Hi, we need our own spring operating mechanism for the 12 kV indoor vacuum breaker: the module that charges itself from a motor, then closes and opens the three poles on command. Our panel builders want one that a single fitter can swap, so keep it under 16 kg and within 300 wide, 200 deep and 400 high. Plan on 1,500 a year. It sits behind the breaker's front cover, so it needs no enclosure.

It hangs on six M8 bolts in the breaker's frame, in two columns 100 mm apart, at 91, 210 and 230 mm above the floor of the bay. Your output takes our two drive links, 7 mm apart on a 10 mm pin at 45 mm radius. With the breaker closed, that pin sits 268 mm up, 57 mm ahead of the mounting face, and the links are centred 43.5 mm right of the middle. The shaft must swing 30 to 33°. Each closing gets a stored charge of 69 J, within 10%, and the load rises to 160 N m when fully closed. On opening, about 15 J comes back from the poles and has to be stopped. Supply is 220 V DC: charge within 12 s on a motor of 120 W at most, and by hand if the supply is dead. It must trip at any moment, even halfway through closing. The trip coil has to work at 70% voltage and the closing coil at 85%. Manual buttons stay under 80 N. CLOSE does nothing on a closed breaker, and a held button closes only once. Life is 20,000 operations.

Aim for 900 euros, built and tested. We're a sheet-metal and machining shop. There's money for one small tool, no more, and our gear hobber can't feed straight into a blank.

---

**1. What the poles ask of the shaft**

One closing needs a charge of 62 to 76 J. At the end of the stroke 160 N m on a 45 mm crank means 3.6 kN at the drive pin. Opening returns about 15 J from the poles. Charging may be slow, closing may not, so the energy must be stored and then let go at once.

**2. Two closing springs, outside the frame**

- One tension spring hangs on each side, on a crank of 25 mm throw. Each has 6 mm wire, is 42 mm across, and pulls 231 N slack and 1,207 N stretched. Two springs over 50 mm give (231 + 1,207)/2 × 0.05 × 2 = 72 J, and about 71 J from the latched position.
- A single spring loses. At the same stress and proportions it grows by √2, to 59 mm across. That fills the 60 mm between the plates, where cam, linkage and gearing must go.

**3. A folded frame**

Two 5 mm S235 plates stand 60 mm apart, with rear flanges bent outward for the six bolts. The gearbox blocks and two spacers tie them together. A cast housing would need patterns that the tooling money doesn't cover. Laser, brake and one milling set-up suit 1,500 a year.

**4. A motor that can let go**

- The reduction is 15 (worm) × 1 (spur pair) × 32/3 (worm) × 4 (pinion and large gear) = 640. At 2,500 rpm the camshaft turns at 3.9 rpm, so half a turn takes about 8 s.
- A gear fixed to the camshaft loses. Closing turns the shaft about 170° in some 50 ms, which would drive the motor at over 300,000 rpm. The large gear therefore runs free on the shaft and drives it through a 30-tooth ratchet hub and a pawl. A fixed pin lifts the pawl just past dead centre.
- A one-way clutch in the spur pair lets a handle turn the second worm by its front stub, about 21 turns a charge. The motor turns that stub too, so the handle must be a ratchet one.
- The worm wheels are bronze and throated, so that they bear along lines. A plain wheel would suit our hobber but touches only at points. We cut the throated teeth on five axes, which is dear.

**5. Holding the charge and catching the swing**

The cranks stop 10° past dead centre, where a roller lands in the closing hook. The springs then leave 9 N m on the shaft, or 360 N on the roller at 25 mm. After closing, the cranks swing past the bottom. A one-way bearing on the right of the camshaft holds them there. Caught without a drop, the springs' 41 N m peak counts double, 82 N m, against a rating of 85. It can also lock in about 1.1 kN on the stop roller, by estimate, and the closing coil must free the hook under that.

**6. A cam that slows toward the contacts**

The springs weaken just as the contacts press home. A constant ratio of 32° output to 150° of cam would leave 41 N m or less in the last 10° of cam. The profile therefore slows the output steadily. With 9° of output to go it gives 40/0.23 = 175 N m, and with 1.3° to go 211 N m.

**7. A knee that can always collapse**

- The cam lifts a roller at the knee between the main links and the restraining links. A latch holds the restraining links, and a half shaft holds the latch. When the half shaft turns 18°, the knee folds and the output opens wherever the cam is.
- A latch directly on the output loses. It would carry 181 N m/46 mm = 3.9 kN, and the cam could still hold the breaker closed.
- The knee stands 8° short of straight, so only a seventh of the link's 4 kN acts sideways. Through the latch's levers about 340 N reaches the half shaft.
- After an opening with the closing springs slack, the latch resets only as charging ends, and its ramp must push the returned half shaft aside. By estimate the half shaft's spring then presses on the ramp with 0.15 N m/5.8 mm = 26 N. Dry, at a friction of 0.4, the latch needs 26 N × 16 mm = 0.42 N m for the ramp and 0.15 N m for its axle, 0.57 N m in all. A reset spring of 1.1 mm wire would give 46 N × 12.3 mm = 0.57 N m, with nothing to spare. Ours has 1.25 mm wire in the same 7.5 mm coil, and gives 66 N × 12.3 mm = 0.81 N m. It takes 0.8 J from the opening instead of 0.6.

**8. One push, one closing**

Unless the output is open, an interlock lever lies under a pin in the closing hook, and neither button nor coil can free the springs. The closing button acts through a small pawl. As the cam turns, its hub knocks the pawl below the button, so hook and interlock fall back while the button is still held.

**9. Opening and stopping**

A compression spring pulls on the output's stop dog through a strut: 245 N closed, 115 N open. The dog lands on a bought M14 hydraulic damper of 30 J and 12.5 mm stroke, which is also the open stop.

**10. Two identical solenoids**

Each has 4,950 turns and 190 ohms, so it draws 220/190 = 1.2 A for a short pulse. The bobbin takes the one tool we can afford, since 3,000 a year share it.

**Making**

- Plates, brackets and flags: laser-cut, bent where needed, zinc plated.
- Gearbox blocks, damper block, spring cranks and stop dog: milled.
- Pins, sleeves and shafts: turned; seats of rolling bearings ground.
- Cam, ratchet hub, drive pawl and camshaft: 16MnCr5, case-hardened.
- Output shaft: sawn from hexagon bar, so that lever, dog and flag need no keys.
- Closing springs: coiled close, stress-relieved, ends wound into plate hangers.
- Bought: motor, bearings, both one-way units, damper, four snap switches, counter, terminal block and fasteners.

**Assembly**

1. Press the output bush and the left-hand bearings into the left plate; fit motor, gearbox, pinion shaft and spacers.
2. Add camshaft, linkage, output shaft, half shaft and closing shaft.
3. Close with the right plate over sliding fits, then press in its ball bearings and the one-way bearing, running free the way of charging.
4. Fit damper block, opening spring, anchor rod and button panel.
5. Add pawls, output crank, large gear, switch cam, charge flag, switches, solenoids and counter.
6. Fit cranks, hang the closing springs, wire, grease, check the latch overlap and run in.

**Check against the brief**

- Size: met, 265 × 181 × 359 mm of 300 × 200 × 400.
- Mass: met on an estimate of 14 kg, against 16.
- Swap by one fitter: not shown. The terminal block and large gear stand before some of the bolts, so a spanner's way in has to be worked out.
- Mounting and drive pin: met; six 10 mm holes for M8, and a 6 mm thick eye between the links. But the lower spring hangers reach 4 mm behind the mounting face: ask if the frame is clear there, or move their rod forward.
- Swing: met, 32° of the 30 to 33.
- Closing charge: met, 71 J in the springs against 62 to 76, if their force is held within 6%. About 9 J of it goes into the opening spring.
- 160 N m at full closing: met on paper, with 211 N m less up to 21 for the opening spring. Friction is to be tested.
- Stopping 15 J: met on paper. The opening spring adds (245 + 115)/2 × 0.049 = 9 J, so the damper takes 24 J of its rated 30.
- Charging: met, about 8 s of the 12 on a 120 W motor; by hand, 21 turns of a ratchet handle, which isn't part of the module.
- Trip at any moment: met by the layout, to be tried on samples halfway through closing.
- Trip at 70% and closing at 85% voltage: to be tested. The estimates are 23 N against 20, and 65 N against 59. If those are for 20 °C, coils at 40 °C give only 20 and 56 N, and need thicker wire.
- Buttons: met on paper, against 80 N. Closing needs 0.9 N m/23.5 mm = 38 N plus about 7 N of return spring; tripping, 0.4 N m/21 mm = 19 N plus the same.
- No closing when closed, one closing per push: met by the layout, to be proved on samples. A held electrical command would close again after a trip, so the control board must send single pulses.
- 20,000 operations: to be tested, once the reset spring's hooks are changed. At 88 N, with the latch tripped, they bend at about 1,750 MPa by estimate, where such wire should see 1,600 at most, so its ends should taper to smaller hooks.
- 900 euros: not costed. Folded plates, shared solenoids and bought units serve it; the five-axis worm wheels work against it.

Weak spots, of which the first needs a change and the second must pass its trial:

- The one-way bearing has little in hand, and its outer ring holds by its press fit alone. By estimate that fit, 0.02 mm in a 4 mm wall, carries 62 N m of the 82, so the ring needs a key. Check it for creep.
- That the latch resets past a half shaft that has already returned rests on an estimate of friction. If its spring fell short, the next closing would leave the poles open, so before release it must be tried with the grease wiped off. The spring may slow the opening a little, and most of all a trip halfway through closing, when the knee carries little load: time both.
- The closing hook passes the upper spacer's neck by under 2 mm, and by under 1 mm at the worst of float and tolerances.

design.py (build123d, millimetres) builds the pieces and their assembly, and ends with product, the parts list, where each made piece names the folder of its shop programs. Its other words: bodies: what moves as one, the first standing still; joins: how the copies of a body hold; joints: a tree, each at 0 in the pose drawn; after: joints that move first; stops: copies that meet at the end of a range; loops: pins that close a linkage; couples: gears, screws, belts and cables; followers: pushed along until they touch; springs: their two ends; order: each copy with the way it comes from, and how far; show: about six seconds of the product at work; stands: false if it is held, hung or bolted down; mounted: what a wall, door or bench holds; along: threaded on before the wire is fixed; pushed: stays until it is moved on; part_of: the larger machine; yearly: how many are made in a year; spec: the ratings, loads, sizes and flows of such a product; drives: what moves each axis; tools: tool points with their payload; harnesses: wires and cables with their ends, holds and runs, cut to length. Part 1 of 5:

FILE: design.py
"""Spring operating mechanism for a 12 kV vacuum breaker."""
import math

from build123d import *


# Places are (y, z) and headings turn from +y to +z. A piece on a cross shaft has its own z along the product's x.
ORIGIN = (0, 0)


def polar(centre, radius, angle):
    return (centre[0] + radius * math.cos(math.radians(angle)), centre[1] + radius * math.sin(math.radians(angle)))


def heading(start, end):
    return math.degrees(math.atan2(end[1] - start[1], end[0] - start[0]))


def acos(ratio):
    return math.degrees(math.acos(ratio))


def meet(a, reach_a, b, reach_b, side):
    """The knee of two links on a and b, left (1) or right (-1) of the line from a to b."""
    span = math.dist(a, b)
    return polar(a, reach_a, heading(a, b) + side * acos((reach_a**2 + span**2 - reach_b**2) / (2 * reach_a * span)))


def tangent(radius, point, side):
    """Where a line from this point touches a circle about the origin, on the left (1) or right (-1)."""
    return polar(ORIGIN, radius, heading(ORIGIN, point) + side * acos(radius / math.hypot(*point)))


def swung(point, centre, angle):
    return polar(centre, math.dist(centre, point), heading(centre, point) + angle)


def seen_from(centre, point, angle=0):
    """A place in the coordinates of a piece that sits on centre, turned by angle."""
    return polar(ORIGIN, math.dist(centre, point), heading(centre, point) - angle)


# ---- Fits
RUN, SLIP, TIGHT, END_PLAY = 0.05, 0.02, 0.03, 0.2
SEAT, CUP_SEAT, DOWEL_SEAT = 0.01, 0.02, 0.02  # seats of ball bearings are bored to M7, those of drawn cups to N6, those of lone dowels to S7
RACE = 0.01  # pins under needles and rollers are ground to h6
CLEAR = {2.5: 2.9, 3: 3.4, 4: 4.5, 5: 5.5, 6: 6.6, 8: 9}
PITCH = {2.5: 0.45, 3: 0.5, 4: 0.7, 5: 0.8, 6: 1, 8: 1.25, 14: 1.5}  # ISO 261, coarse; M14 fine
CORE = {2.5: 2.05, 3: 2.5, 4: 3.3, 5: 4.2, 6: 5, 8: 6.8, 14: 12.5}  # tap drills
EDGE, FINE_EDGE, HUB_ROOT, CENTRE_HOLE = 0.4, 0.3, 1, 3
COUNTERSINK = 9  # for an ISO 10642 M4 head
WORM_PIN, SMALL_PIN, MEDIUM_PIN, LARGE_PIN = 2.5, 3, 4, 6  # ISO 8752 spring pins
LEG_HOLE, HOOK_LEG_HOLE = 1.2, 1.6  # for the legs of torsion springs
SHIM = 1  # where circlips enclose rolled plates, a pack of 0 to 2 mm of DIN 988 rings is chosen on assembly, for 0.1 to 0.3 of end play
SHIM_ROOM, PLATE_PLAY = SHIM + END_PLAY / 2, 0.5  # a lever cut from rolled plate has the greater play

# ---- Frame
PLATE, INNER = 5, 30
OUTER = INNER + PLATE
PLATE_TOP, PLATE_BACK, HEEL_Z = 307, 160, 20
FLANGE_X, FLANGE_Z = 61, (63, 252)
MOUNT_X, MOUNT_D, MOUNT_Z = 50, 10, (91, 210, 230)  # M8 bolts into the breaker's frame
HORN_Y, BAY_Y, BAY_TOP = 112, 74.5, 293
HORN_HOLE, HORN_HOLES = 5.3, [(y, (BAY_TOP + PLATE_TOP) / 2) for y in (103, 85)]
LEFT_FOOT = [(0, 16), (35, 16), (35, 27, 3), (48, 27, 3), (58, 6, 14), (100, 6, 20), (116, HEEL_Z, 10)]
RIGHT_FOOT = [(0, 0, 8), (30, 0, 10), (100, HEEL_Z, 10)]
SPARE_D, SPARE_HOLES = 4.2, [(55, 296.5), (46, 296.5), (27, 301), (10.5, 296), (41.5, 280), (43.5, 160.5), (83, 149.5)]  # for accessories
SIGHT_D, SIGHT_HOLE = 10, (26, 171)
SPACERS, SPACER_THREAD = [(128, 62), (119, 158)], 12
SPACER_NECK, NECK_ROOM = 10, 2  # across, and to each side of the closing hook

# ---- Axes
MOTOR = (78, 37)
LOWER_Z, HAND_Z = 59, 90.5
PINION = (80, 124.5)
CAM = (80, 192)
ANCHOR = (144, 36)
OUTPUT = (58, 268)
LATCH = (57, 237)
TRIP = (31, 234)
CLOSE = (31, 143)
HOLD = (11, 197)
ROCKER = (92, 155)
LEVER = (37, 218)

# ---- Gearing: 15 x 32/3 x 4 = 640, so 2,500 rpm charge the springs in 8 s
# Teeth, pawls, latches, cam and plain bearings are greased on assembly and at each service: lithium EP 2 with MoS2
SHAFT, JOURNAL, GEAR_SEAT, GEAR_HUB = 12, 12.01, 14, 22  # shafts in ball bearings are ground to m5
BOX_Z, BOX_FRONT, BOX_BORE = (5, 111), 25, 24
WALL_Y, WALL_Z, WALL_CHAMFER = (100, 112), 40, 5
COVER, COVER_X, COVER_Z = 3, 21, (42, 108)
COVER_SCREWS = [(side * x, z) for x, z in ((10, (LOWER_Z + HAND_Z) / 2), (15, 103)) for side in (-1, 1)]
RING_RETAINERS = [polar(PINION, 18.5, 0), *[polar(CLOSE, 22.5, a) for a in (135, 315)]]  # washers over an outer ring and a snap ring
FRONT_SCREWS_LEFT, FRONT_SCREWS_RIGHT = [(13, 27), (11, 87)], [(18, 20), (10, 56), (18, 96)]
WALL_SCREWS = [(106, 70), (106, 86)]
FRONT_DOWEL, WALL_DOWEL, BOX_DOWEL = (12, 72), (106, 58), (5, 12)  # they set both worm meshes
NAMEPLATE, NAMEPLATE_Z, NAMEPLATE_SCREWS = (57, 33), 24, (-25, 25)
MOTOR_D, MOTOR_L, MOTOR_PILOT, MOTOR_SHAFT = 62, 85, 22, 8
MOTOR_SCREWS = [polar(MOTOR, 23, 45 + 90 * k) for k in range(4)]
GROMMET_X, GROMMET_AT, GROMMET_D, GROMMET_R = -97, 235, (5, 9), (MOTOR_D / 2 - 1.5, MOTOR_D / 2 + 1.5)
FIRST = dict(module=1, starts=2, teeth=30, helix=8.4, centres=LOWER_Z - MOTOR[1], worm=20, wheel=8, pin=3)
SECOND = dict(module=1.5, starts=3, teeth=32, helix=14, centres=PINION[1] - HAND_Z, worm=28, wheel=11, pin=4)
WHEEL_RIM = 1.5  # modules over a worm wheel's pitch circle
MODULE, SPUR_TEETH, PINION_TEETH, GEAR_TEETH, BACKLASH = 1.5, 21, 18, 72, 0.1
SPUR_Y, SPUR_WIDE, CLUTCH_D, CLUTCH_L, CLUTCH_RACE = 42, 10, 18, 26, SHAFT - RACE
CLUTCH_Y = SPUR_Y + (SPUR_WIDE - CLUTCH_L) / 2
STUB_D, STUB_L, STUB_FLATS, STUB_FLAT_L, STUB_AT = 10, 17, 8, 10, 45  # takes a one-way charging handle, which free-wheels if the motor starts
WORM_PIN_X, WHEEL_PIN, SPUR_PIN, PINION_PIN_X = -21, -11, 14, 50
GEAR_X, GEAR_WIDE, GEAR_HEX = 55.5, 8, 30
PINION_X = (GEAR_X - 0.5, GEAR_X + GEAR_WIDE + 0.5)
REAR_BEARING_Y, PINION_BEARING_X, CLOSE_BEARING_X = WALL_Y[1] - 8, OUTER - 8, (28, 38)
TRIP_FLANGE, SNAP_RING = (23, 1.1), (36.7, 1.1)  # of the F6801 and the 6201 NR: outside, thickness
TRIP_BEARING_FACE = OUTER + TRIP_FLANGE[1]
TRIP_CLIPS = {-1: TRIP_BEARING_FACE, 1: TRIP_BEARING_FACE + SHIM_ROOM}

# ---- Camshaft and closing springs
CAMSHAFT, CAMSHAFT_END = 20, 90
HOUSING_D, HOUSING_FLANGE, HOUSING_X = 32, 62, (25, 38)
HOUSING_SCREWS = [polar(CAM, 26, 67 + 120 * k) for k in range(3)]
# The right bearing is a CSK25P sprag clutch, for 85 N m and 170 at most. It holds the cranks where their overswing ends,
# so that they cannot fall back on the pawls: caught without a drop, the springs' 41 N m peak at 82.
BACKSTOP_BORE, BACKSTOP_D, BACKSTOP_WIDE, BACKSTOP_RINGS, BACKSTOP_SHIM = 25, 52, 15, (35, 44), 0.3
BACKSTOP_KEY, BACKSTOP_KEY_DEEP, BACKSTOP_KEY_HIGH = (8, 5, 14), 3.1, 2  # DIN 6885-3
COLLAR_D, BACKSTOP_SEAT = BACKSTOP_BORE + SEAT, BACKSTOP_D - CUP_SEAT  # k5 and N6: the outer ring's press fit carries the rated torque
COLLAR_X = (HOUSING_X[0] - END_PLAY, HOUSING_X[0] - END_PLAY + BACKSTOP_WIDE + 2 * BACKSTOP_SHIM)
BACKSTOP_SPIGOT, BACKSTOP_FLANGE, BACKSTOP_FLAT, BACKSTOP_FLATS_AT, BACKSTOP_END = 60, 80, 33.5, (0, 45), 39.5
BACKSTOP_HOLES = [polar(CAM, 35, 102.5 + 50 * k) for k in range(5)]
BACKSTOP_SCREWS, BACKSTOP_PINS, BACKSTOP_PIN = BACKSTOP_HOLES[::2], BACKSTOP_HOLES[1::2], 5
THROW, CRANK_WIDE, CRANK_EDGE = 25, 12, 0.8
CRANK_X = CAMSHAFT_END - CRANK_WIDE / 2
CRANK_PIN = polar(CAM, THROW, 0)
CRANK_DOWEL_AT = 110
SPRING_X, SPRING_D, SPRING_WIRE, SPRING_TURNS = 114, 42, 6, 12.5
END_TURNS, TAIL_TURNS, END_PITCH, SPRING_EYE, WIRE_HOLE = 2, 1 / 8, 9, 15, 6.7
SPRING_AT, SPRING_L = heading(CRANK_PIN, ANCHOR), math.dist(CRANK_PIN, ANCHOR)
SPRING_RANGE = [math.dist(CAM, ANCHOR) + throw - SPRING_L for throw in (-THROW, THROW)]
SPRING_PITCH = (SPRING_L - 2 * SPRING_EYE - 2 * END_TURNS * END_PITCH) / SPRING_TURNS
SPRING_FREE, SPRING_TENSION = SPRING_L - SPRING_TURNS * (SPRING_PITCH - SPRING_WIRE), 180  # close wound: eye to eye, and newtons wound in
SPRING_START, SPRING_GRIP = SPRING_EYE - TAIL_TURNS * END_PITCH, SPRING_EYE + END_PITCH / 2
END_COILS = (END_TURNS + TAIL_TURNS, END_PITCH)
SPRING_COILS, SLACK_COILS = ([END_COILS, (SPRING_TURNS, pitch), END_COILS] for pitch in (SPRING_PITCH, SPRING_WIRE))
HANGER, HANGER_BORE, HANGER_FLANGE, HANGER_HEEL = 5, 16, 1.5, 5.6
HANGER_PIN = SHAFT - TIGHT - RUN  # a bush closes by its interference
JOURNAL_X = (SPRING_X - HANGER / 2 - END_PLAY, SPRING_X + HANGER / 2 + HANGER_FLANGE + END_PLAY)
STUD_END, ANCHOR_D, ANCHOR_CLIPS = 133, 20, {-1: OUTER, 1: OUTER + SHIM_ROOM}
SET_IN = {-1: 0, 1: 5}  # the right crank and spring sit closer to the frame
OVER_CENTRE = 10
DISCHARGED = heading(CAM, ANCHOR) + 360
CHARGED = DISCHARGED - 180 + OVER_CENTRE

# ---- Drive pawl and holding pawl
CARRIER_X, CARRIER_HUB, CARRIER_PIN_AT = (COLLAR_X[1], COLLAR_X[1] + 9), 36, 90
RATCHET_X, RATCHET_TEETH, RATCHET_R = CARRIER_X[1] + END_PLAY, 30, (20.5, 24)
RATCHET_STEP = 360 / RATCHET_TEETH
HUB_BUSH_D, HUB_BUSH_L = 23, 20  # ISO 3547 wrapped bush
HUB_END = CAMSHAFT_END - SET_IN[1] - CRANK_WIDE - END_PLAY
PAWL_R, PAWL_L, PAWL_SEAT, PAWL_JOURNAL, PAWL_RECESS, PAWL_DOWEL, PAWL_TAIL = 32.5, 22, 8, 4.7, 12.3, 4, -4
PAWL_HUMP, PAWL_LIFT = 30, 13  # the lifter meets the tail 3.5 degrees past dead centre, on an arm of 11, and has the nose clear at 9.5
LIFTER_AT, LIFTER_D = -20, 8
LIFTER = polar(CAM, 45.5, LIFTER_AT)
CARRIER_AT = LIFTER_AT - CHARGED - PAWL_HUMP
PAWL = polar(CAM, PAWL_R, CARRIER_AT)
PAWL_STOP = swung((PAWL[0] + PAWL_TAIL - PAWL_DOWEL / 2, PAWL[1] + 19), PAWL, CARRIER_AT + PAWL_LIFT)
PAWL_SPRING, PAWL_SPRING_HOLE = polar(CAM, 36, CARRIER_AT - 54), polar(CAM, 29, CARRIER_AT - 67)
HOLD_X, HOLD_TOOTH, HOLD_PIN, HOLD_HUB, HOLD_THREAD, HOLD_LIFT = (55.5, 60.5), 195, 10, 8, 17, -8
HOLD_HOOK, HOLD_SPRING_HOLE, HOLD_SPRING_X = (19, 185), (26.5, 219), (52.5, 54.7)
HOLD_NOSE = [seen_from(HOLD, polar(CAM, MODULE * GEAR_TEETH / 2 + depth, HOLD_TOOTH + angle)) for depth, angle in ((6, 2.5), (1.5, 1.8), (-1, 0.85), (-1, 0), (2, -2), (3.5, -8))]

# ---- Closing latch
STOP_R, STOP_ROLLER, STOP_WIDE, STOP_RACE, STOP_SEAT, STOP_RIVET, STOP_HUB = 25, 17, 8, 9, 8, 0.6, 28
STOP_AT = heading(CAM, CLOSE) + acos(STOP_R / math.dist(CAM, CLOSE)) - CHARGED  # the roller pulls in line with the closing shaft
STOP = polar(CAM, STOP_R, STOP_AT)
STOP_CHARGED = swung(STOP, CAM, CHARGED)
STOP_ARM_X, STOP_PIN_X = 19.4, 10
STOP_ROLLER_X = STOP_ARM_X - (STOP_WIDE + END_PLAY) / 2
KEY, KEY_L, KEY_DEEP, KEY_HIGH = 6, 25, 3.5, 2.8  # DIN 6885 A 6 x 6
HOOK_X, HOOK_SWING, HOOK_PIN_AT, CLAW_LAP, CLAW_DRAW = (10, 18), -10, 140, 3.5, 0.4  # the roller's load draws the claw in
HOOK_BORE = JOURNAL + SLIP  # it slides over a bearing's seat
HOOK_STOP, STOP_DOWEL, HOOK_SPRING_HOLE = (40.5, 118), 5, (33, 125)
HOOK_AT = heading(CLOSE, STOP_CHARGED)
HOOK_HOLES = [swung(p, ORIGIN, HOOK_AT) for p in ((17, -5.2), (31, -9.5))]  # they hold the arm for milling; the second then takes the interlock pin

# ---- Trip-free linkage
LINK_X, LINK_WIDE, CAM_WIDE, MAIN_THICK, STAY_THICK, SIDE_GAP = -6, 14, 12.5, 4, 2.5, 0.25
CAM_X = (END_PLAY - HOUSING_X[0], LINK_X + CAM_WIDE / 2)
MAIN_OUT = LINK_WIDE / 2 + SIDE_GAP + MAIN_THICK
STAY_OUT = MAIN_OUT + SIDE_GAP + STAY_THICK
CAM_HIGH, CAM_RISE, CAM_LAND, CAM_GAP, CAM_LEAD, ROLLER = 36, 150, 6, 0.8, 60, 20  # the gap lets the latch reset, and closes over the lead
OUTPUT_ARM, MAIN_LINK, STAY_LINK, LATCH_ARM = 46, 33, 53, 20
LINK_PIN, LINK_SEAT, PIN_END, AXLE = 10, 8, 1.5, 8
OUTPUT_SWING = -32
KNEE = polar(CAM, CAM_HIGH + ROLLER / 2, 69)  # 8 degrees short of straight: the half shaft bears 340 N at full load
WRIST = meet(OUTPUT, OUTPUT_ARM, KNEE, MAIN_LINK, 1)
ELBOW = meet(LATCH, LATCH_ARM, KNEE, STAY_LINK, -1)
KNEE_TRIPPED = meet(CAM, CAM_HIGH + ROLLER / 2, swung(WRIST, OUTPUT, OUTPUT_SWING), MAIN_LINK, -1)
LATCH_SWING = heading(LATCH, meet(LATCH, LATCH_ARM, KNEE_TRIPPED, STAY_LINK, -1)) - heading(LATCH, ELBOW)
LATCH_AT = heading(LATCH, ELBOW)
LATCH_TAIL, LATCH_HUB, LATCH_RESET = 25.7, 8, -2.3  # the tail overlaps the half shaft by 1.3, and resets 1 clear of it
RAMP_R, RAMP_SWEEP = 15, 48  # the tail's end falls away from its tip on this arc
NOTCH_AT, NOTCH_X, TRIP_SWING = -17, (LINK_X - MAIN_OUT - 1, LINK_X + MAIN_OUT + 1), 18
LATCH_DOWEL = 6
LATCH_STOP = swung((42, LATCH[1] + LATCH_HUB + LATCH_DOWEL / 2), LATCH, LATCH_RESET)
TRIP_STOP_X, TRIP_SPRING_X, TRIP_SLEEVE_X, TRIP_CLIP_X = 26, (48, 55.5), (TRIP_CLIPS[1] + 1, 47), 56.5
TRIP_STOP_AT = heading(TRIP, LATCH_STOP) + 90 - acos((LATCH_DOWEL + MEDIUM_PIN) / 2 / math.dist(TRIP, LATCH_STOP))
LATCH_EAR, RESET_POST, RESET_X, RESET_SEAT = polar(LATCH, 12.5, 54), (121, 223.5), -25.7, 3
OUTPUT_D, OUTPUT_HEX, STUB_HEX, OUTPUT_HUB, BUSH_D, BUSH_FLANGE = 20, 22, 17, 17, 24, 2
BUSH_SEAT, OUTPUT_JOURNAL = 0.05, OUTPUT_D - 0.09  # the bushes close by 0.04 as they are pressed in
HEX_END, OUTPUT_SLEEVE, AXLE_NUT_X = INNER - BUSH_FLANGE - END_PLAY, (25.5, 28), -63
OUT_CRANK_X, OUT_EYE_X, OUT_CRANK_R, OUT_EYE_ROOT, DRIVE_PIN = (37.2, 52.2), (40.5, 46.5), 45, 30, 10
PINCH_AT, PINCH_LUG, PINCH_SLIT = -18, 8.5, 2

# ---- Opening spring and damper
DOG_X, DOG_ROOT = (16, 25), 18
DOG_RIB_X, DOG_RIB_END = 10, 50  # the rib carries the damper's blow past the flag's seat into the hub
DAMPER_X, DAMPER = 20, (121.5, 244)  # the face of its button at the end of the stroke
DAMPER_D, DAMPER_L, DAMPER_STROKE, DAMPER_ROD, DAMPER_BUTTON, DAMPER_NUT = 14, 69, 12.5, 4.8, (10, 5), (17, 5)
DAMPER_THREAD = (5.5 - DAMPER_L, -3)
SEAT_X, SEAT_Y, SEAT_Z, SEAT_BEVEL, SEAT_SCREWS = 2, (103, 155), (213, 228), 5, [(108.5, 221), (133, 221)]
STRUT, STRUT_WIDE, STRUT_HOLE, STRUT_PIN, STRUT_SLOT, GUIDE_DOWEL = 3, 13.5, 16.5, 6, (14, 73.5), (5, 32)
STRUT_X, STRUT_EYE, STRUT_GUIDE = DOG_X[0] - END_PLAY - STRUT / 2, polar(OUTPUT, 89, 13), (143, 219)
STRUT_AT = heading(STRUT_EYE, STRUT_GUIDE)
OPENING_SPRING, OPENING_L, OPENING_POCKET, FOOT_WASHER = (20, 2.5), 90, (21, 2), (14, 20, 1.5)  # 245 N closed and 115 N open: 21 and 10 N m
OPENING_TOP = polar(STRUT_GUIDE, 4.25, STRUT_AT)
OPENING_FOOT = polar(OPENING_TOP, OPENING_L, STRUT_AT)

# ---- Closing interlock
LOCK_X, LOCK_SWING, LOCK_GAP, LOCK_TAIL = (18.3, 22.3), -6, 0.3, 4
LOCK_PIN = (CLOSE[0] + HOOK_HOLES[1][0], CLOSE[1] + HOOK_HOLES[1][1])
LOCK_SPRING_HOLE = (46, 218)
DOG_HEEL, DOG_SLOPE = (DAMPER[0] - 2.5, DAMPER[1]), 167  # the underside of the stop dog's arm, when open
LOCK_TOE = polar(polar(DOG_HEEL, 37, DOG_SLOPE), LOCK_TAIL, DOG_SLOPE + 90)


def rise(turn):
    """The output shaft's angle, so many degrees of the cam after release. It slows toward the contacts, and so gives 170 N m or more through their wipe."""
    return OUTPUT_SWING * (1 - min(turn / CAM_RISE, 1)) ** 2


def latched_knee(output):
    return meet(ELBOW, STAY_LINK, swung(WRIST, OUTPUT, output), MAIN_LINK, -1)


# ---- Buttons and solenoids
PANEL_Y, PANEL_SHEET, PANEL_X, PANEL_Z, PANEL_EAR = 15.5, 3, (27.5, 29.5), (144, 154, 228), (179, 203)
PANEL_BACK, EAR_RELIEF = PANEL_Y + PANEL_SHEET, 2.5
PANEL_WINDOW, PANEL_TONGUE, PANEL_HOLES = (-12, 15, 157.5, 212), (-15, 3.5, 129.5), [(-16, 149.5), (17, 149.5)]
PANEL_NOTCH, PANEL_NICK = (22, OUTER, 189, 222), (26, OUTER, 160.5, 167)
PANEL_BOLT, PANEL_SCREWS = (24, 172), [(24, 182.5), (35, 199)]
BLOCK_X, BLOCK_DEEP, BLOCK_Z = 20, 8, (166, 188)
BLOCK_SCREW = (PANEL_BACK + BLOCK_DEEP / 2, 182)
BUTTON_X, BUTTON_Z, BUTTON_D, BUTTON_HEAD = -21, (168, 213), 24, (-2, 0.5)
BUTTON_STEM, BUTTON_GROOVE, BUTTON_STROKE, BUTTON_SPRING = 8, 6, 8, (12, 0.7)
GUIDE_D, GUIDE_FLANGE, GUIDE_FACE = 10, 16, PANEL_Y - 1.5
GUIDE_Y = (BUTTON_HEAD[1] + BUTTON_STROKE, PANEL_BACK + END_PLAY)
NOTCHES, NOTCH_DEEP = [(157, 180), (200, 226)], 16
FINGER_D, FINGER_L = 4, 25
BUTTON_TIP, TRIP_FINGER_AT = 24, 280 - TRIP_SWING  # a button's whole stroke gives its shaft's whole swing
COIL_BOX, COIL_L, YOKE, HEAD_L, PLUNGER, STROKE, ROD = 32, 62, 3, 4, 12, 13, 4
POLE_Z, TAIL_L, CAP_R, CAP_REACH, CAP_HEX, CAP_THREAD = 36, 22, 5, 17, 8, 11
TENON, LUG_L, LUG_SPREAD = 26, 1.6, 1  # the head's tenons lie between the yoke's lugs, which are staked over them
ROD_SHANK, ROD_GUIDE, ROD_THREAD, CORE_SPIGOT, BARREL = 4.5, 4.7, 18, 8, 14.4
HEAD_WIDE, PLUNGER_HOLE, DRAFT, CHEEK_DRAFT, CHEEK_ROOT = COIL_BOX - 2 * YOKE - END_PLAY, PLUNGER + 0.2, 0.5, 1.5, 0.4
CHEEK = (15.5, 12.4, 2)  # the bobbin's half sides and corner
YOKE_HOLES = [(-7.5, 18), (7.5, 18), (0, 36), (-7.5, 54), (7.5, 54)]
CLOSE_COIL_X, CLOSE_NOSE = -64, (16, 101)
TRIP_COIL_X, TRIP_NOSE, TRIP_AIM = 71.5, (33.5, 278.5), 236
CLOSE_TAIL, TRIP_TAIL = polar(CLOSE_NOSE, -COIL_L, 90), polar(TRIP_NOSE, -COIL_L, TRIP_AIM)
TRIP_COIL_SCREWS = [polar(polar(TRIP_TAIL, z, TRIP_AIM), x, TRIP_AIM + 90) for x, z in YOKE_HOLES[:2]]
WINDING_D, LEAD_Z, LEAD_HOLE, PLUNGER_SPRING = 24.6, 43, 6, (15, 0.8)
WINDING_Z, ROD_Z, CAP_Z = (7.5, 56.5), (13, 75), COIL_L + 3.2  # the cap locks on a nut
BRACKET, STANDOFFS = 3, [(56, 296), (37, 296)]
BRACKET_X = TRIP_COIL_X - COIL_BOX / 2
SHELF_X, SHELF_Z, BRACKET_Y, FOOT_Z = 4, (315, 359), (29, 56, 86), (288, 303)
TIE_SCREW = (17, 294)
FLATS, PADDLE_SHEET, OVERCURRENT_SHEET = 4.5, 2, 3
TRIP_PADDLE_X, TRIP_BOLT_X = (65, 79), 74
TRIP_FLATS_X = (TRIP_PADDLE_X[0] - END_PLAY, TRIP_PADDLE_X[1] + 1)
CLOSE_LEVER_X, CLOSE_LEVER_SLOPE, CLOSE_PIN_AT = (-70, -58), 4, 60
CLOSE_CLIP_X = CLOSE_LEVER_X[0] - END_PLAY
INTERLOCK_X, INTERLOCK_FLAT = (52, 72), 2  # seat of the lever of the breaker's racking interlock
TRIP_BALL = swung(polar(TRIP_NOSE, CAP_REACH + STROKE, TRIP_AIM), TRIP, -TRIP_SWING)
TRIP_PADDLE_AT = heading(TRIP, TRIP_BALL) - acos((FLATS + PADDLE_SHEET + CAP_R) / math.dist(TRIP, TRIP_BALL))  # the whole stroke gives the whole swing

# ---- Anti-pumping release
# The closing button pushes a pawl, which stands in its way only while the springs are charged. As they discharge, the cam's hub
# knocks the pawl under the button, and hook and interlock fall back: the button must be let go before it can close again.
RELEASE, RELEASE_L, RELEASE_EYE, RELEASE_NOSE, RELEASE_TOE, RELEASE_SEAT = (74, 166.5), 43.8, 6, 2, 3, 5
RELEASE_HUB, RELEASE_BORE, RELEASE_ARM_X, RELEASE_PAWL_X = 10, 6.1, (-19.3, -13.3), (BUTTON_X - 1.5, BUTTON_X + 1.5)
RELEASE_AT, CAM_HUB, CAM_HUB_FLAT, CAM_HUB_RELIEF, RELIEF_AT = heading(CLOSE, RELEASE), 16.5, 13, 14, 83
RELEASE_TAIL = polar(polar(CAM, CAM_HUB_FLAT + RELEASE_TOE, heading(CAM, CLOSE)), 4.5, heading(CAM, CLOSE) - 90)
RELEASE_DROP = heading(RELEASE, CAM) + 90 - acos((CAM_HUB + RELEASE_TOE) / math.dist(RELEASE, CAM)) - heading(RELEASE, RELEASE_TAIL)
RELEASE_BELLY = 180 + RELEASE_DROP + acos((RELEASE_EYE - RELEASE_NOSE) / RELEASE_L)  # the way that the pawl's underside faces
RELEASE_SPRING_HOLE = polar(CLOSE, 20, RELEASE_AT)

# ---- Switches, flags and counter
DRUM_R, DRUM_FLAT, DRUM_X, DRUM_RIM, LOBE_R, LOBE_X, DRUM_PIN_X = 16, 14, -64, 2, 32, (-44.5, -39), -71
ARM_X, ARM_SHEET, POST, ARM_PIN, ARM_JOURNAL = (-74, -45), 2, 6, 4, 5
ROCKER_AT, ROCKER_TOP, ROCKER_DEEP, ROCKER_WEB, ROCKER_TONGUE, ROCKER_ROLLER, ROLLER_WIDE = 10, 6, 11, (3, 39), 28, 20, 6
ROCKER_WHEEL = polar(CAM, DRUM_R + ROCKER_ROLLER / 2, -50)
ROCKER_DROPPED = meet(ROCKER, math.dist(ROCKER, ROCKER_WHEEL), CAM, DRUM_FLAT + ROCKER_ROLLER / 2, -1)
ROCKER_SWING = heading(ROCKER, ROCKER_DROPPED) - heading(ROCKER, ROCKER_WHEEL)
DRUM_LAG, LOBE_LAG, LOBE_NOSE = 13, 7.5, 3  # the motor's switches open 5 degrees past dead centre, just after the front switch shuts
DRUM_AT, DRUM_PIN_AT = heading(CAM, ROCKER_DROPPED) - CHARGED - DRUM_LAG, 75
CAMSHAFT_PINS = [(LARGE_PIN, -CRANK_X, CRANK_DOWEL_AT), (LARGE_PIN, CRANK_X - SET_IN[1], CRANK_DOWEL_AT), (SMALL_PIN, DRUM_PIN_X, DRUM_AT + DRUM_PIN_AT),
                 (LARGE_PIN, STOP_PIN_X, STOP_AT + 90), (LARGE_PIN, sum(CARRIER_X) / 2, CARRIER_AT + CARRIER_PIN_AT)]
ROCKER_TIE, ROCKER_HOOK, ROCKER_SPRING_HOLE = polar(ROCKER, 33, 14), polar(ROCKER, 18, 0), (104, 147)
LEVER_WHEEL, LEVER_ROLLER = (77, 224), 12
LEVER_LIFTED = meet(LEVER, math.dist(LEVER, LEVER_WHEEL), CAM, LOBE_R + LEVER_ROLLER / 2, 1)
LEVER_SWING = heading(LEVER, LEVER_LIFTED) - heading(LEVER, LEVER_WHEEL)
FLAG_PIN = polar(OUTPUT, 13, heading(OUTPUT, LEVER) + 14)
FLAG_SWING = -28
FLAG_SHEET, FLAG_WIDE, FLAG_FACE, FLAG_ROOT, FLAG_TOP, FLAG_SIDE = 1.5, 31, -55.5, -40, 13, -14.5
CHARGE_FLAG_X, CHARGE_FLAG_AT, POSITION_FLAG_X = -71, -4, -9
FLAG_CHEEK_X = POSITION_FLAG_X + FLAG_WIDE - FLAG_SHEET
SWITCH_L, SWITCH_WIDE, SWITCH_HOLES, SWITCH_TRAVEL, SWITCH_TABS = 32, 12, 23, 2, (-14.5, -8, 8, 14.5)  # a plunger is pressed by 2 of its 3 mm, and changes over at 1
SWITCH_FOOT, TAB_ROOT, TAB_EYE, TAB_WIDE = 24, 14, 19.5, 6.3
STACK, STACK_BASE, INSULATOR = (125.5, 134), 3, 1
STACK_X = [-OUTER - STACK_BASE - INSULATOR - SWITCH_WIDE * k for k in (1, 2, 3)]
STACK_SCREWS = [polar(STACK, SWITCH_HOLES / 2, a) for a in (180, 0)]
SWITCH_TIP = ROCKER[1] - STACK[1] + (STACK[0] - ROCKER[0]) * math.tan(math.radians(ROCKER_AT)) - ROCKER_DEEP / math.cos(math.radians(ROCKER_AT))
READY, READY_POSTS, READY_POST_L, READY_BOARD = (33, 193), [(24, 213.5), (38, 188)], 12, 3
BOARD_X = -OUTER - READY_POST_L - READY_BOARD
READY_X = BOARD_X - INSULATOR
READY_SCREWS = [polar(READY, SWITCH_HOLES / 2, a) for a in (90, 270)]
READY_PIN = polar(READY, SWITCH_TIP + ARM_PIN / 2, 0)
TERMINALS, TERMINAL_SCREWS = (73, 85), [(61, 76), (61, 94)]
TERMINAL_HIGH, TERMINAL_OUT, TERMINAL_FOOT = 30, 30, (17, 3)  # the foot's reach from the middle, and its thickness
TERMINAL_DEEP, SOCKETS_APART, POLES = 12, 6, [(x, 5 * k - 12.5) for x in (-58, -46) for k in range(6)]  # (x, height over its middle)
CABLE_WAY, CABLE_HOLE, CABLE_CLIPS = {-1: (122, 101), 1: (115, 120)}, 10, {-1: [(58, 146, 0)], 1: [(143, 238, 180), (143, 143, 180)]}
CLIP_BORE, CLIP_BAND, CLIP_WIDE, CLIP_REACH = 4, 1.2, 10, 10
CLIP_X, CLIP_LEGS = OUTER + CLIP_BAND + CLIP_BORE / 2, 2 * CLIP_BAND + END_PLAY
CLIP_SCREWS = {side: [polar((y, z), CLIP_REACH, angle) for y, z, angle in clips] for side, clips in CABLE_CLIPS.items()}
EARTH = (76.5, 105.5)
COUNTER_Y, COUNTER_AXIS, COUNTER_SWING = 44, (30, 335), 35
COUNTER_X, COUNTER_WINDOW = (10, 32), (13, 30)
COUNTER_SCREWS = [(23.5, 319.5), (23.5, 348)]  # (x, z)
COUNTER_EYE, FLAG_EYE = (32, 307), (55, 307)


# ---------------------------------------------------------------- Sketches and features
def outline(*corners):
    """A face through corners (x, y) or (x, y, radius)."""
    ends = []
    for k, corner in enumerate(corners):
        here = Vector(*corner[:2])
        a, b = ((Vector(*corners[j % len(corners)][:2]) - here).normalized() for j in (k - 1, k + 1))
        if len(corner) == 2:
            ends.append([here])
        else:
            half, r = math.radians(a.get_angle(b)) / 2, corner[2]
            ends.append([here + a * (r / math.tan(half)), here + (a + b).normalized() * (r / math.sin(half) - r), here + b * (r / math.tan(half))])
    with BuildSketch(mode=Mode.PRIVATE) as sketch:
        with BuildLine():
            for before, end in zip(ends[-1:] + ends, ends):
                if (before[-1] - end[0]).length > 1e-6:
                    Line(before[-1], end[0])
                if len(end) == 3:
                    ThreePointArc(*end)
        make_face()
    return sketch.sketch


def lever_face(*eyes):
    """A face wrapped round eyes (centre, radius), listed anticlockwise."""
    normals = [heading(a, b) - acos((ra - rb) / math.dist(a, b)) for (a, ra), (b, rb) in zip(eyes, eyes[1:] + eyes[:1])]
    with BuildSketch(mode=Mode.PRIVATE) as sketch:
        with BuildLine():
            for k, eye in enumerate(eyes):
                start, end = normals[k - 1], normals[k]
                ThreePointArc(polar(*eye, start), polar(*eye, start + (end - start) % 360 / 2), polar(*eye, end))
                Line(polar(*eye, end), polar(*eyes[(k + 1) % len(eyes)], end))
        make_face()
    return sketch.sketch


def panel(x0, x1, y0, y1, radius=0):
    return outline(*[(x, y, radius) if radius else (x, y) for x, y in ((x0, y0), (x1, y0), (x1, y1), (x0, y1))])


def hexagon(flats):
    return outline(*[polar(ORIGIN, flats / math.sqrt(3), 60 * k) for k in range(6)])


def discs(d, *places):
    with BuildSketch(mode=Mode.PRIVATE) as sketch:
        with Locations(*(places or [ORIGIN])):
            Circle(d / 2)
    return sketch.sketch


def blended(radius, *faces):
    """These faces as one, with a cutter's radius in every inside corner."""
    with BuildSketch(mode=Mode.PRIVATE) as sketch:
        add(faces)
        face = sketch.face()
        fillet([v for v in face.vertices() if sum(face.is_inside(polar((v.X, v.Y), 0.05, a)) for a in range(1, 360, 5)) > 37], radius)
    return sketch.sketch


def folded(sheet, *line):
    """The section of a sheet bent along its middle line, with an inside radius of one thickness."""
    ways = [heading(a, b) for a, b in zip(line, line[1:])]
    sides = {1: [], -1: []}
    for point, before, after in zip(line, ways[:1] + ways, ways + ways[-1:]):
        bend = (after - before + 180) % 360 - 180
        for side, corners in sides.items():
            corner = polar(point, side * sheet / 2 / math.cos(math.radians(bend / 2)), before + bend / 2 + 90)
            corners.append((*corner, sheet if bend * side > 0 else 2 * sheet) if bend else corner)
    return outline(*sides[-1], *sides[1][::-1])


def gear_face(module, teeth):
    """Involute teeth of 20 degrees, one of them along x."""
    pitch, pressure = module * teeth / 2, math.radians(20)
    base, root, tip = pitch * math.cos(pressure), pitch - 1.25 * module, pitch + module
    radii = [max(base, root) + (tip - max(base, root)) * k / 4 for k in range(5)]
    halves = [math.degrees(math.pi / 2 / teeth - BACKLASH / 2 / pitch + math.tan(pressure) - pressure - math.tan(math.acos(base / r)) + math.acos(base / r)) for r in radii]
    with BuildSketch(mode=Mode.PRIVATE) as sketch:
        with BuildLine():
            for k in range(teeth):
                at, step = 360 * k / teeth, 360 / teeth
                for side in (-1, 1):
                    Spline(*[polar(ORIGIN, r, at + side * half) for r, half in zip(radii, halves)])
                    if base > root:
                        Line(polar(ORIGIN, root, at + side * halves[0]), polar(ORIGIN, base, at + side * halves[0]))
                ThreePointArc(*[polar(ORIGIN, tip, at + side * halves[-1]) for side in (-1, 0, 1)])
                ThreePointArc(*[polar(ORIGIN, root, at + a) for a in (halves[0], step / 2, step - halves[0])])
        make_face()
    return sketch.sketch


def pad(sketch, start, end, plane=Plane.XY, mode=Mode.ADD):
    extrude(plane.offset(start) * sketch, amount=end - start, dir=plane.z_dir, mode=mode)


def pocket(sketch, start=-400, end=400, plane=Plane.XY):
    pad(sketch, start, end, plane, Mode.SUBTRACT)


def across(angle):
    """A plane through the z axis that faces this way; its sketches run along z."""
    return Plane(origin=(0, 0, 0), x_dir=(0, 0, 1), z_dir=(*polar(ORIGIN, 1, angle), 0))


def cross_hole(d, z, angle=0):
    pocket(discs(d, (z, 0)), plane=across(angle))


def flat(start, end, distance, angle):
    pocket(panel(start, end, -40, 40), distance, 40, across(angle))


def spin(*corners, mode=Mode.ADD):
    revolve(Plane.XZ * outline(*corners), Axis.Z, mode=mode)


def turn(start, *steps, hole=0, edge=EDGE):
    """A round body from start through steps (diameter, end), with its ends and shoulders chamfered."""
    corners, z, sizes = [], start, [0, *[d for d, _ in steps], 0]
    for (d, end), before, after in zip(steps, sizes, sizes[2:]):
        corners += [(d / 2 - edge, z), (d / 2, z + edge)] if d - before > 4 * edge > 0 else [(d / 2, z)]
        corners += [(d / 2, end - edge), (d / 2 - edge, end)] if d - after > 4 * edge > 0 else [(d / 2, end)]
        z = end
    spin((hole / 2, start), *corners, (hole / 2, z))


def groove(d, wide, start, way=1):
    end = start + way * wide
    spin((d / 2, start), (d / 2 + 4, start), (d / 2 + 4, end), (d / 2, end), mode=Mode.SUBTRACT)


def threaded_end(d, shoulder, end):
    """A thread with its relief at a shoulder, and a chamfered tip."""
    pitch, way = PITCH[d], math.copysign(1, end - shoulder)
    root, start = d / 2 - 0.8 * pitch, shoulder + 2 * pitch * way
    spin((0, shoulder), (root, shoulder), (root, start), (d / 2, start), (d / 2, end - 0.6 * pitch * way), (d / 2 - 0.6 * pitch, end), (0, end))


def bore(d, start, end, edge=EDGE):
    """A hole along z with both mouths chamfered."""
    spin((0, start), (d / 2 + edge, start), (d / 2, start + edge), (d / 2, end - edge), (d / 2 + edge, end), (0, end), mode=Mode.SUBTRACT)


def centre_hole(face, way, d=CENTRE_HOLE):
    spin((0, face), (d / 2, face), (0, face + way * d / 2 * math.sqrt(3)), mode=Mode.SUBTRACT)


def blind_hole(mouth, way, d, depth, drill, past):
    """A reamed or tapped hole, below which its drill runs on."""
    floor = depth + past
    section = outline((0, 0), (d / 2, 0), *[(d / 2, depth), (drill / 2, depth)] * (drill < d), (drill / 2, floor), (0, floor + drill / 2 * math.tan(math.radians(20))))
    revolve(Plane(origin=mouth, z_dir=way) * (Plane.XZ * section), Axis(mouth, way), mode=Mode.SUBTRACT)


def tapped_hole(mouth, way, d, depth):
    blind_hole(mouth, way, d, depth, CORE[d], 2 * PITCH[d])


def twist(sketch, middle, length, angle):
    """A right-handed screw of this section, which stands as sketched at its middle."""
    add(Pos(0, 0, middle - length / 2) * Solid.extrude_linear_with_rotation((Rot(0, 0, -angle / 2) * sketch).face(), (0, 0, 0), (0, 0, length), angle))


def wheel_radius(stage):
    return stage["module"] * stage["teeth"] / 2 / math.cos(math.radians(stage["helix"]))


def worm_lead(stage):
    return stage["starts"] * 2 * math.pi * wheel_radius(stage) / stage["teeth"]


def worm_thread(stage, middle):
    """A worm with straight flanks of 20 degrees and a gap toward x."""
    module, starts, pitch = stage["module"], stage["starts"], stage["centres"] - wheel_radius(stage)
    lead, length = worm_lead(stage), stage["worm"]
    radii = [pitch + module * (2.25 * k / 6 - 1.25) for k in range(7)]
    halves = [90 / starts - 360 * ((r - pitch) * math.tan(math.radians(20)) + BACKLASH / 2) / lead for r in radii]
    with BuildSketch(mode=Mode.PRIVATE) as section:
        with BuildLine():
            for k in range(starts):
                at, step = 360 * (k + 0.5) / starts, 360 / starts
                for side in (-1, 1):
                    Spline(*[polar(ORIGIN, r, at + side * half) for r, half in zip(radii, halves)])
                ThreePointArc(*[polar(ORIGIN, radii[-1], at + side * halves[-1]) for side in (-1, 0, 1)])
                ThreePointArc(*[polar(ORIGIN, radii[0], at + a) for a in (halves[0], step / 2, step - halves[0])])
        make_face()
    twist(section.sketch, middle, length, 360 * length / lead)
    for side in (-1, 1):  # chamfers take off the thread's feather edges
        end, low, high = middle + side * length / 2, pitch - module, pitch + 2 * module
        spin((low - module, end + side * module), (high, end + side * module), (high, end - side * (high - low)), mode=Mode.SUBTRACT)


FRONT_VIEW = Plane.XZ  # sketched as (x, z); its depth runs toward -y


# ---------------------------------------------------------------- Standard parts
SOCKET = {3: (5.5, 2.5), 4: (7, 3), 5: (8.5, 4), 6: (10, 5)}  # ISO 4762: head, key
DOMED = {4: (7.6, 2.2, 2.5), 5: (9.5, 2.75, 3), 6: (10.5, 3.3, 4)}  # ISO 7380: head, height, key
PAN = {2.5: (5, 2.1), 3: (5.6, 2.4), 4: (8, 3.1)}  # ISO 7045: head, height
HEX = {3: (5.5, 2, 2.4), 4: (7, 2.8, 3.2), 5: (8, 3.5, 4.7), 6: (10, 4, 5.2), 8: (13, 5.3, 6.8)}  # ISO 4017, 4032: flats, head, nut
WASHER = {4: (4.3, 9, 0.8), 5: (5.3, 10, 1), 6: (6.4, 12, 1.6), 8: (8.4, 16, 1.6), 12: (13, 24, 2.5)}  # ISO 7089
LARGE_WASHER, CONICAL_WASHER = (4.3, 12, 1), (6.4, 14, 1.5)  # ISO 7093 M4; DIN 6796 M6, pressed flat
LOCK_WASHER = {4: (4.4, 7.6, 0.9), 8: (8.4, 14.8, 2)}  # DIN 127 B, pressed flat
SHIM_RING = {12: 18, 20: 28, 25: 35}  # DIN 988, by bore: outside
LOCK_NUT = (12.2, 9.2)  # ISO 7040, M8: collar, height
E_CLIP = {5: (11, 0.7), 6: (12, 0.7), 9: (18.5, 1.1)}  # DIN 6799, by groove: outside, thickness
CIRCLIP = {8: (7.6, 3.2, 1.5, 0.8), 10: (9.6, 3.3, 1.8, 1), 12: (11.5, 3.3, 1.8, 1), 20: (19, 4, 2.6, 1.2), 30: (28.6, 5, 3.5, 1.5)}  # DIN 471: groove, lug, back, thickness
SPRING_PINS = {"Worm pin": (WORM_PIN, 12), "Lower shaft pin": (FIRST["pin"], 20), "Pinion shaft pin": (SECOND["pin"], 20), "Crank cross pin": (LARGE_PIN, 30),
               "Switch cam pin": (SMALL_PIN, 24), "Stop arm pin": (LARGE_PIN, STOP_HUB), "Carrier pin": (LARGE_PIN, CARRIER_HUB), "Hook pin": (SMALL_PIN, 16),
               "Closing lever pin": (SMALL_PIN, 18), "Latch ear pin": (SMALL_PIN, 16), "Half shaft stop pin": (MEDIUM_PIN, 26),
               "Crank lock pin": (MEDIUM_PIN, 24), "Interlock pin": (LARGE_PIN, 14), "Backstop pin": (BACKSTOP_PIN, 10),
               "Release arm pin": (SMALL_PIN, 2 * RELEASE_HUB)}  # ISO 8752: diameter, length
BEARING = {"6001": (28, 8, 17.1), "6201": (32, 10, 18.4), "6801": (21, 5, 14.9)}  # ISO 15, bore 12: outside, width, inner ring


def bearing_seat(size):
    return BEARING[size][0] - SEAT


def circlip_groove(d, face, way):
    groove(CIRCLIP[d][0], CIRCLIP[d][3] + 0.1, face, way)


def make_cap_screw(d, length):
    with BuildPart() as screw:
        turn(-length, (d, 0), (SOCKET[d][0], d))
        pocket(hexagon(SOCKET[d][1]), 0.45 * d)
    return screw.part


def make_button_screw(d, length):
    head, high, key = DOMED[d]
    with BuildPart() as screw:
        spin((0, -length), (d / 2 - 0.5, -length), (d / 2, 0.5 - length), (d / 2, 0), (head / 2, 0), (head / 2, 0.5), (0.33 * head, high, 2.5), (0, high))
        pocket(hexagon(key), 0.3 * high)
    return screw.part


def make_pan_screw(d, length):
    head, high = PAN[d]
    with BuildPart() as screw:
        spin((0, -length), (d / 2 - 0.3, -length), (d / 2, 0.3 - length), (d / 2, 0), (head / 2, 0), (head / 2, high, 0.55 * high), (0, high))
        with Locations((0, 0, high)):
            for angle in (0, 90):
                Box(0.9 * d, 0.22 * d, high, rotation=(0, 0, angle), mode=Mode.SUBTRACT)
    return screw.part


def make_sunk_screw(d, length):
    with BuildPart() as screw:
        spin((0, -length), (d / 2 - 0.4, -length), (d / 2, 0.4 - length), (d / 2, -0.62 * d), (1.12 * d, 0), (0, 0))
        pocket(hexagon(0.625 * d), -0.4 * d)
    return screw.part


def make_bolt(d, length):
    flats, high, _ = HEX[d]
    with BuildPart() as bolt:
        turn(-length, (d, 0), (1.2 * flats, high), edge=0.09 * flats)
        pad(hexagon(flats), -length, high, mode=Mode.INTERSECT)
    return bolt.part


def make_threaded_rod(d, length):
    with BuildPart() as rod:
        turn(-length, (d, 0), edge=0.1 * d)
    return rod.part


def make_nut(d):
    flats, _, high = HEX[d]
    with BuildPart() as nut:
        turn(0, (1.2 * flats, high), hole=d, edge=0.09 * flats)
        pad(hexagon(flats), 0, high, mode=Mode.INTERSECT)
    return nut.part


def make_lock_nut():
    collar, high = LOCK_NUT
    with BuildPart() as nut:
        add(make_nut(8))
        spin((4, HEX[8][2]), (collar / 2, HEX[8][2]), (collar / 2, high, 0.9), (4, high))
    return nut.part


def make_ring(inside, outside, length, edge=FINE_EDGE):
    """A washer, or the ring of a bought unit."""
    with BuildPart() as ring:
        turn(0, (outside, length), hole=inside, edge=edge)
    return ring.part


def make_shim(d, thick):
    return make_ring(d, SHIM_RING[d], thick, edge=0)


def make_lock_washer(d):
    inside, outside, thick = LOCK_WASHER[d]
    with BuildPart() as washer:
        turn(0, (outside, thick), hole=inside, edge=0)
        with Locations((outside / 2, 0, thick / 2)):
            Box(outside / 2, 0.25, 4 * thick, rotation=(30, 0, 0), mode=Mode.SUBTRACT)
    return washer.part


def make_sleeve(inside, outside, length):
    """A turned sleeve, standoff or roller."""
    with BuildPart() as sleeve:
        turn(0, (outside, length), edge=FINE_EDGE)
        bore(inside, 0, length, FINE_EDGE)
    return sleeve.part


def make_hub_bush():
    with BuildPart() as bush:
        turn(0, (HUB_BUSH_D + TIGHT, HUB_BUSH_L))
        bore(CAMSHAFT, 0, HUB_BUSH_L, FINE_EDGE)
        pocket(panel(-0.15, 0.15, -HUB_BUSH_D, 0))  # the joint
    return bush.part


def make_dowel(d, length):
    with BuildPart() as dowel:
        turn(0, (d, length), edge=0.1 * d)
    return dowel.part


def make_spring_pin(d, length):
    with BuildPart() as pin:
        turn(-length / 2, (d, length / 2), hole=0.6 * d, edge=0.1 * d)
        pocket(panel(-0.06 * d, 0.06 * d, 0, d))
    return pin.part


def make_e_clip(d):
    outside, thick = E_CLIP[d]
    with BuildPart() as clip:
        turn(0, (outside, thick), hole=d, edge=0)
        pocket(outline((0, -0.42 * d), (outside, -0.8 * d), (outside, 0.8 * d), (0, 0.42 * d)))
    return clip.part


def make_circlip(d):
    seat, lug, back, thick = CIRCLIP[d]
    with BuildPart() as clip:
        pad(discs(seat + 1.6 * back, (0, 0.2 * back)), 0, thick)
        pad(panel(-4.6, 4.6, -seat, -0.3 * seat), 0, thick)
        pad(discs(seat + 2 * lug), 0, 1, mode=Mode.INTERSECT)
        pocket(discs(seat))
        pocket(panel(-1.4, 1.4, -seat, 0))
        pocket(discs(1.5, *[(x, -math.sqrt((seat / 2 + lug / 2) ** 2 - x**2)) for x in (-3, 3)]))
    return clip.part


def make_inner_ring(size):
    return make_ring(SHAFT, BEARING[size][2], BEARING[size][1])

def make_outer_ring(size, flange=None, back=0):
    """A flange or snap ring lies this far back from its outer face."""
    outside, wide, inside = BEARING[size]
    with BuildPart() as ring:
        turn(0, (outside, wide), hole=inside + 0.6, edge=0.3)
        if flange:
            turn(wide - back - flange[1], (flange[0], wide - back), hole=outside - 1, edge=0)
        for z in (0, wide - 0.4):
            pocket(discs(0.86 * outside), z, z + 0.4)  # the shields lie back
            pocket(discs(0.86 * outside) - discs(0.8 * outside), z - 0.6, z + 1)  # their rolled rims
    return ring.part


NEEDLE_BEARING = {9: (13, 8, 0.5, 1.5, 16), 10: (14, 12, 0.5, 1.5, 18), 20: (26, 12, 1, 2, 26)}  # HK drawn cups, by bore: outside, width, wall, needle, needles


def cup_seat(d):
    return NEEDLE_BEARING[d][0] - CUP_SEAT


def make_needle_cup(d):
    outside, wide, wall, needle, _ = NEEDLE_BEARING[d]
    with BuildPart() as cup:
        Cylinder(outside / 2, wide)
        fillet(cup.edges().filter_by(GeomType.CIRCLE), 0.8 * wall)  # drawn and rolled over
        Cylinder(outside / 2 - wall, wide - 2 * wall, mode=Mode.SUBTRACT)
        Cylinder(d / 2 + 0.2 * needle, wide, mode=Mode.SUBTRACT)  # the lips keep the cage in
    return cup.part


def make_needles(d):
    _, wide, wall, needle, count = NEEDLE_BEARING[d]
    middle, room = (d + needle) / 2, wide - 2 * wall
    with BuildPart() as needles:
        Cylinder(middle + 0.25 * needle, room - 0.2)  # the cage
        Cylinder(middle - 0.2 * needle, room, mode=Mode.SUBTRACT)
        with PolarLocations(middle, count):
            Cylinder(needle / 2 - 0.01, room - 0.4 * needle - 0.6)
    return needles.part


def key_face(wide, length):
    return panel(-length / 2, length / 2, -wide / 2, wide / 2, wide / 2)


def make_cam_key():
    with BuildPart() as key:
        pad(key_face(KEY, KEY_L), 0, KEY)
    return key.part


# ---------------------------------------------------------------- Springs
def make_coil(outside, wire, length):
    return make_ring(outside - 2 * wire, outside, length, edge=0)


def hooked(start, start_d, end, end_d, outside, wire):
    """A tension spring hooked over two pins: the crowns of its hooks and its sizes."""
    at = heading(start, end)
    ends = polar(start, -(start_d + wire) / 2, at), polar(end, (end_d + wire) / 2, at)
    return dict(ends=ends, at=at, length=math.dist(*ends), outside=outside, wire=wire)


def make_tension_spring(spring):
    outside, wire, length = spring["outside"], spring["wire"], spring["length"]
    radius = (outside - wire) / 2
    with BuildPart() as coil:
        turn(2 * radius - wire / 4, (outside, length - 2 * radius + wire / 4), hole=outside - 2 * wire, edge=0)
        for z, inward in ((radius, 1), (length - radius, -1)):
            with BuildLine(Plane.XZ) as hook:
                ThreePointArc((radius, z), (0, z - inward * radius), (-radius, z))
                TangentArc((-radius, z), (wire / 4 - radius, z + inward * (radius + wire / 2)), tangent=(0, inward))
            with BuildSketch(Plane(origin=(radius, 0, z))):
                Circle(wire / 2)
            sweep(path=hook.line)
        pad(discs(2 * outside), 0, length, mode=Mode.INTERSECT)  # it ends in the middle of each crown
    return coil.part


def wound(centre, radius, wire, way, fixed, moving):
    """A torsion spring that turns its lever this way. A leg is (x, place, diameter of the pin there or 0 for a hole, length of its hook)."""
    legs = []
    for (x, place, pin, hook), sense in ((fixed, way), (moving, -way)):
        span, offset = math.dist(centre, place), radius + ((pin + wire) / 2 if pin else 0)
        at = heading(centre, place) - sense * acos(offset / span)
        root = polar(centre, radius, at)
        legs.append(dict(x=x, root=root, tip=polar(root, math.sqrt(span**2 - offset**2) + (3 if pin else 0), at + 90 * sense), hook=hook))
    return dict(centre=centre, radius=radius, wire=wire, corner=2 * wire, way=way, legs=legs)


def make_torsion_spring(spring):
    centre, radius, wire = spring["centre"], spring["radius"], spring["wire"]
    first, last = sorted(leg["x"] for leg in spring["legs"])
    with BuildPart() as coil:
        turn(first - 0.55 * wire, (2 * radius + 1.1 * wire, last + 0.55 * wire), hole=2 * radius - 1.1 * wire, edge=0)
        for leg in spring["legs"]:
            root, tip = (Vector(*seen_from(centre, leg[end]), leg["x"]) for end in ("root", "tip"))
            with BuildLine() as path:
                if leg["hook"]:
                    FilletPolyline(root, tip, tip + Vector(0, 0, leg["hook"]), radius=spring["corner"])
                else:
                    Line(root, tip)
            with BuildSketch(Plane(origin=root, z_dir=tip - root)):
                Circle(wire / 2)
            sweep(path=path.line)
    return coil.part


RESET_SPRING = hooked(LATCH_EAR, SMALL_PIN, RESET_POST, RESET_SEAT, 7.5, 1.25)  # 32 turns, close wound with 12 N: 51 N latched and 88 N tripped
COUNTER_SPRING = hooked(COUNTER_EYE, -1.6, FLAG_EYE, -1.6, 4.5, 0.5)  # its hooks pass through holes
HOOK_SPRING = wound(CLOSE, 7.5, 1.2, 1, (25, HOOK_STOP, STOP_DOWEL, 0), (19.8, HOOK_SPRING_HOLE, 0, -6))
TRIP_SPRING = wound(TRIP, 7.2, 1.2, -1, (TRIP_SPRING_X[0], LATCH_STOP, LATCH_DOWEL, 0), (TRIP_SPRING_X[1], polar(polar(TRIP, FLATS - 0.6, TRIP_PADDLE_AT), 10, TRIP_PADDLE_AT + 90), 0, 14))
HOLD_SPRING = wound(HOLD, 8.3, 0.8, 1, (HOLD_SPRING_X[0], HOLD_SPRING_HOLE, 0, -21), (HOLD_SPRING_X[1], HOLD_HOOK, 0, 5))
FLAG_SPRING = wound(LATCH, 5, 0.8, -1, (-62, OUTPUT, SHAFT, 0), (-53, FLAG_PIN, 4, 0))
ROCKER_SPRING = wound(ROCKER, 5.2, 0.8, 1, (-36.2, ROCKER_SPRING_HOLE, 0, 6), (-43.3, ROCKER_HOOK, 0, -5))
DRIVE_SPRING = wound(PAWL_SPRING, 2.9, 1, 1, (51.3, PAWL_SPRING_HOLE, 0, -5.5), (54.5, polar(CAM, 31.8, CARRIER_AT - 30.5), 0, 0))
RELEASE_SPRING = wound(CLOSE, 7, 0.8, 1, (-21, RELEASE_SPRING_HOLE, 0, 7), (-26, polar(polar(RELEASE, RELEASE_EYE + 0.4, RELEASE_BELLY), 26, RELEASE_BELLY - 90), 0, 6.4))
LOCK_SPRING = wound(LATCH, 7, 1, 1, (29.1, LATCH_STOP, LATCH_DOWEL, 0), (24.4, LOCK_SPRING_HOLE, 0, -5.5))
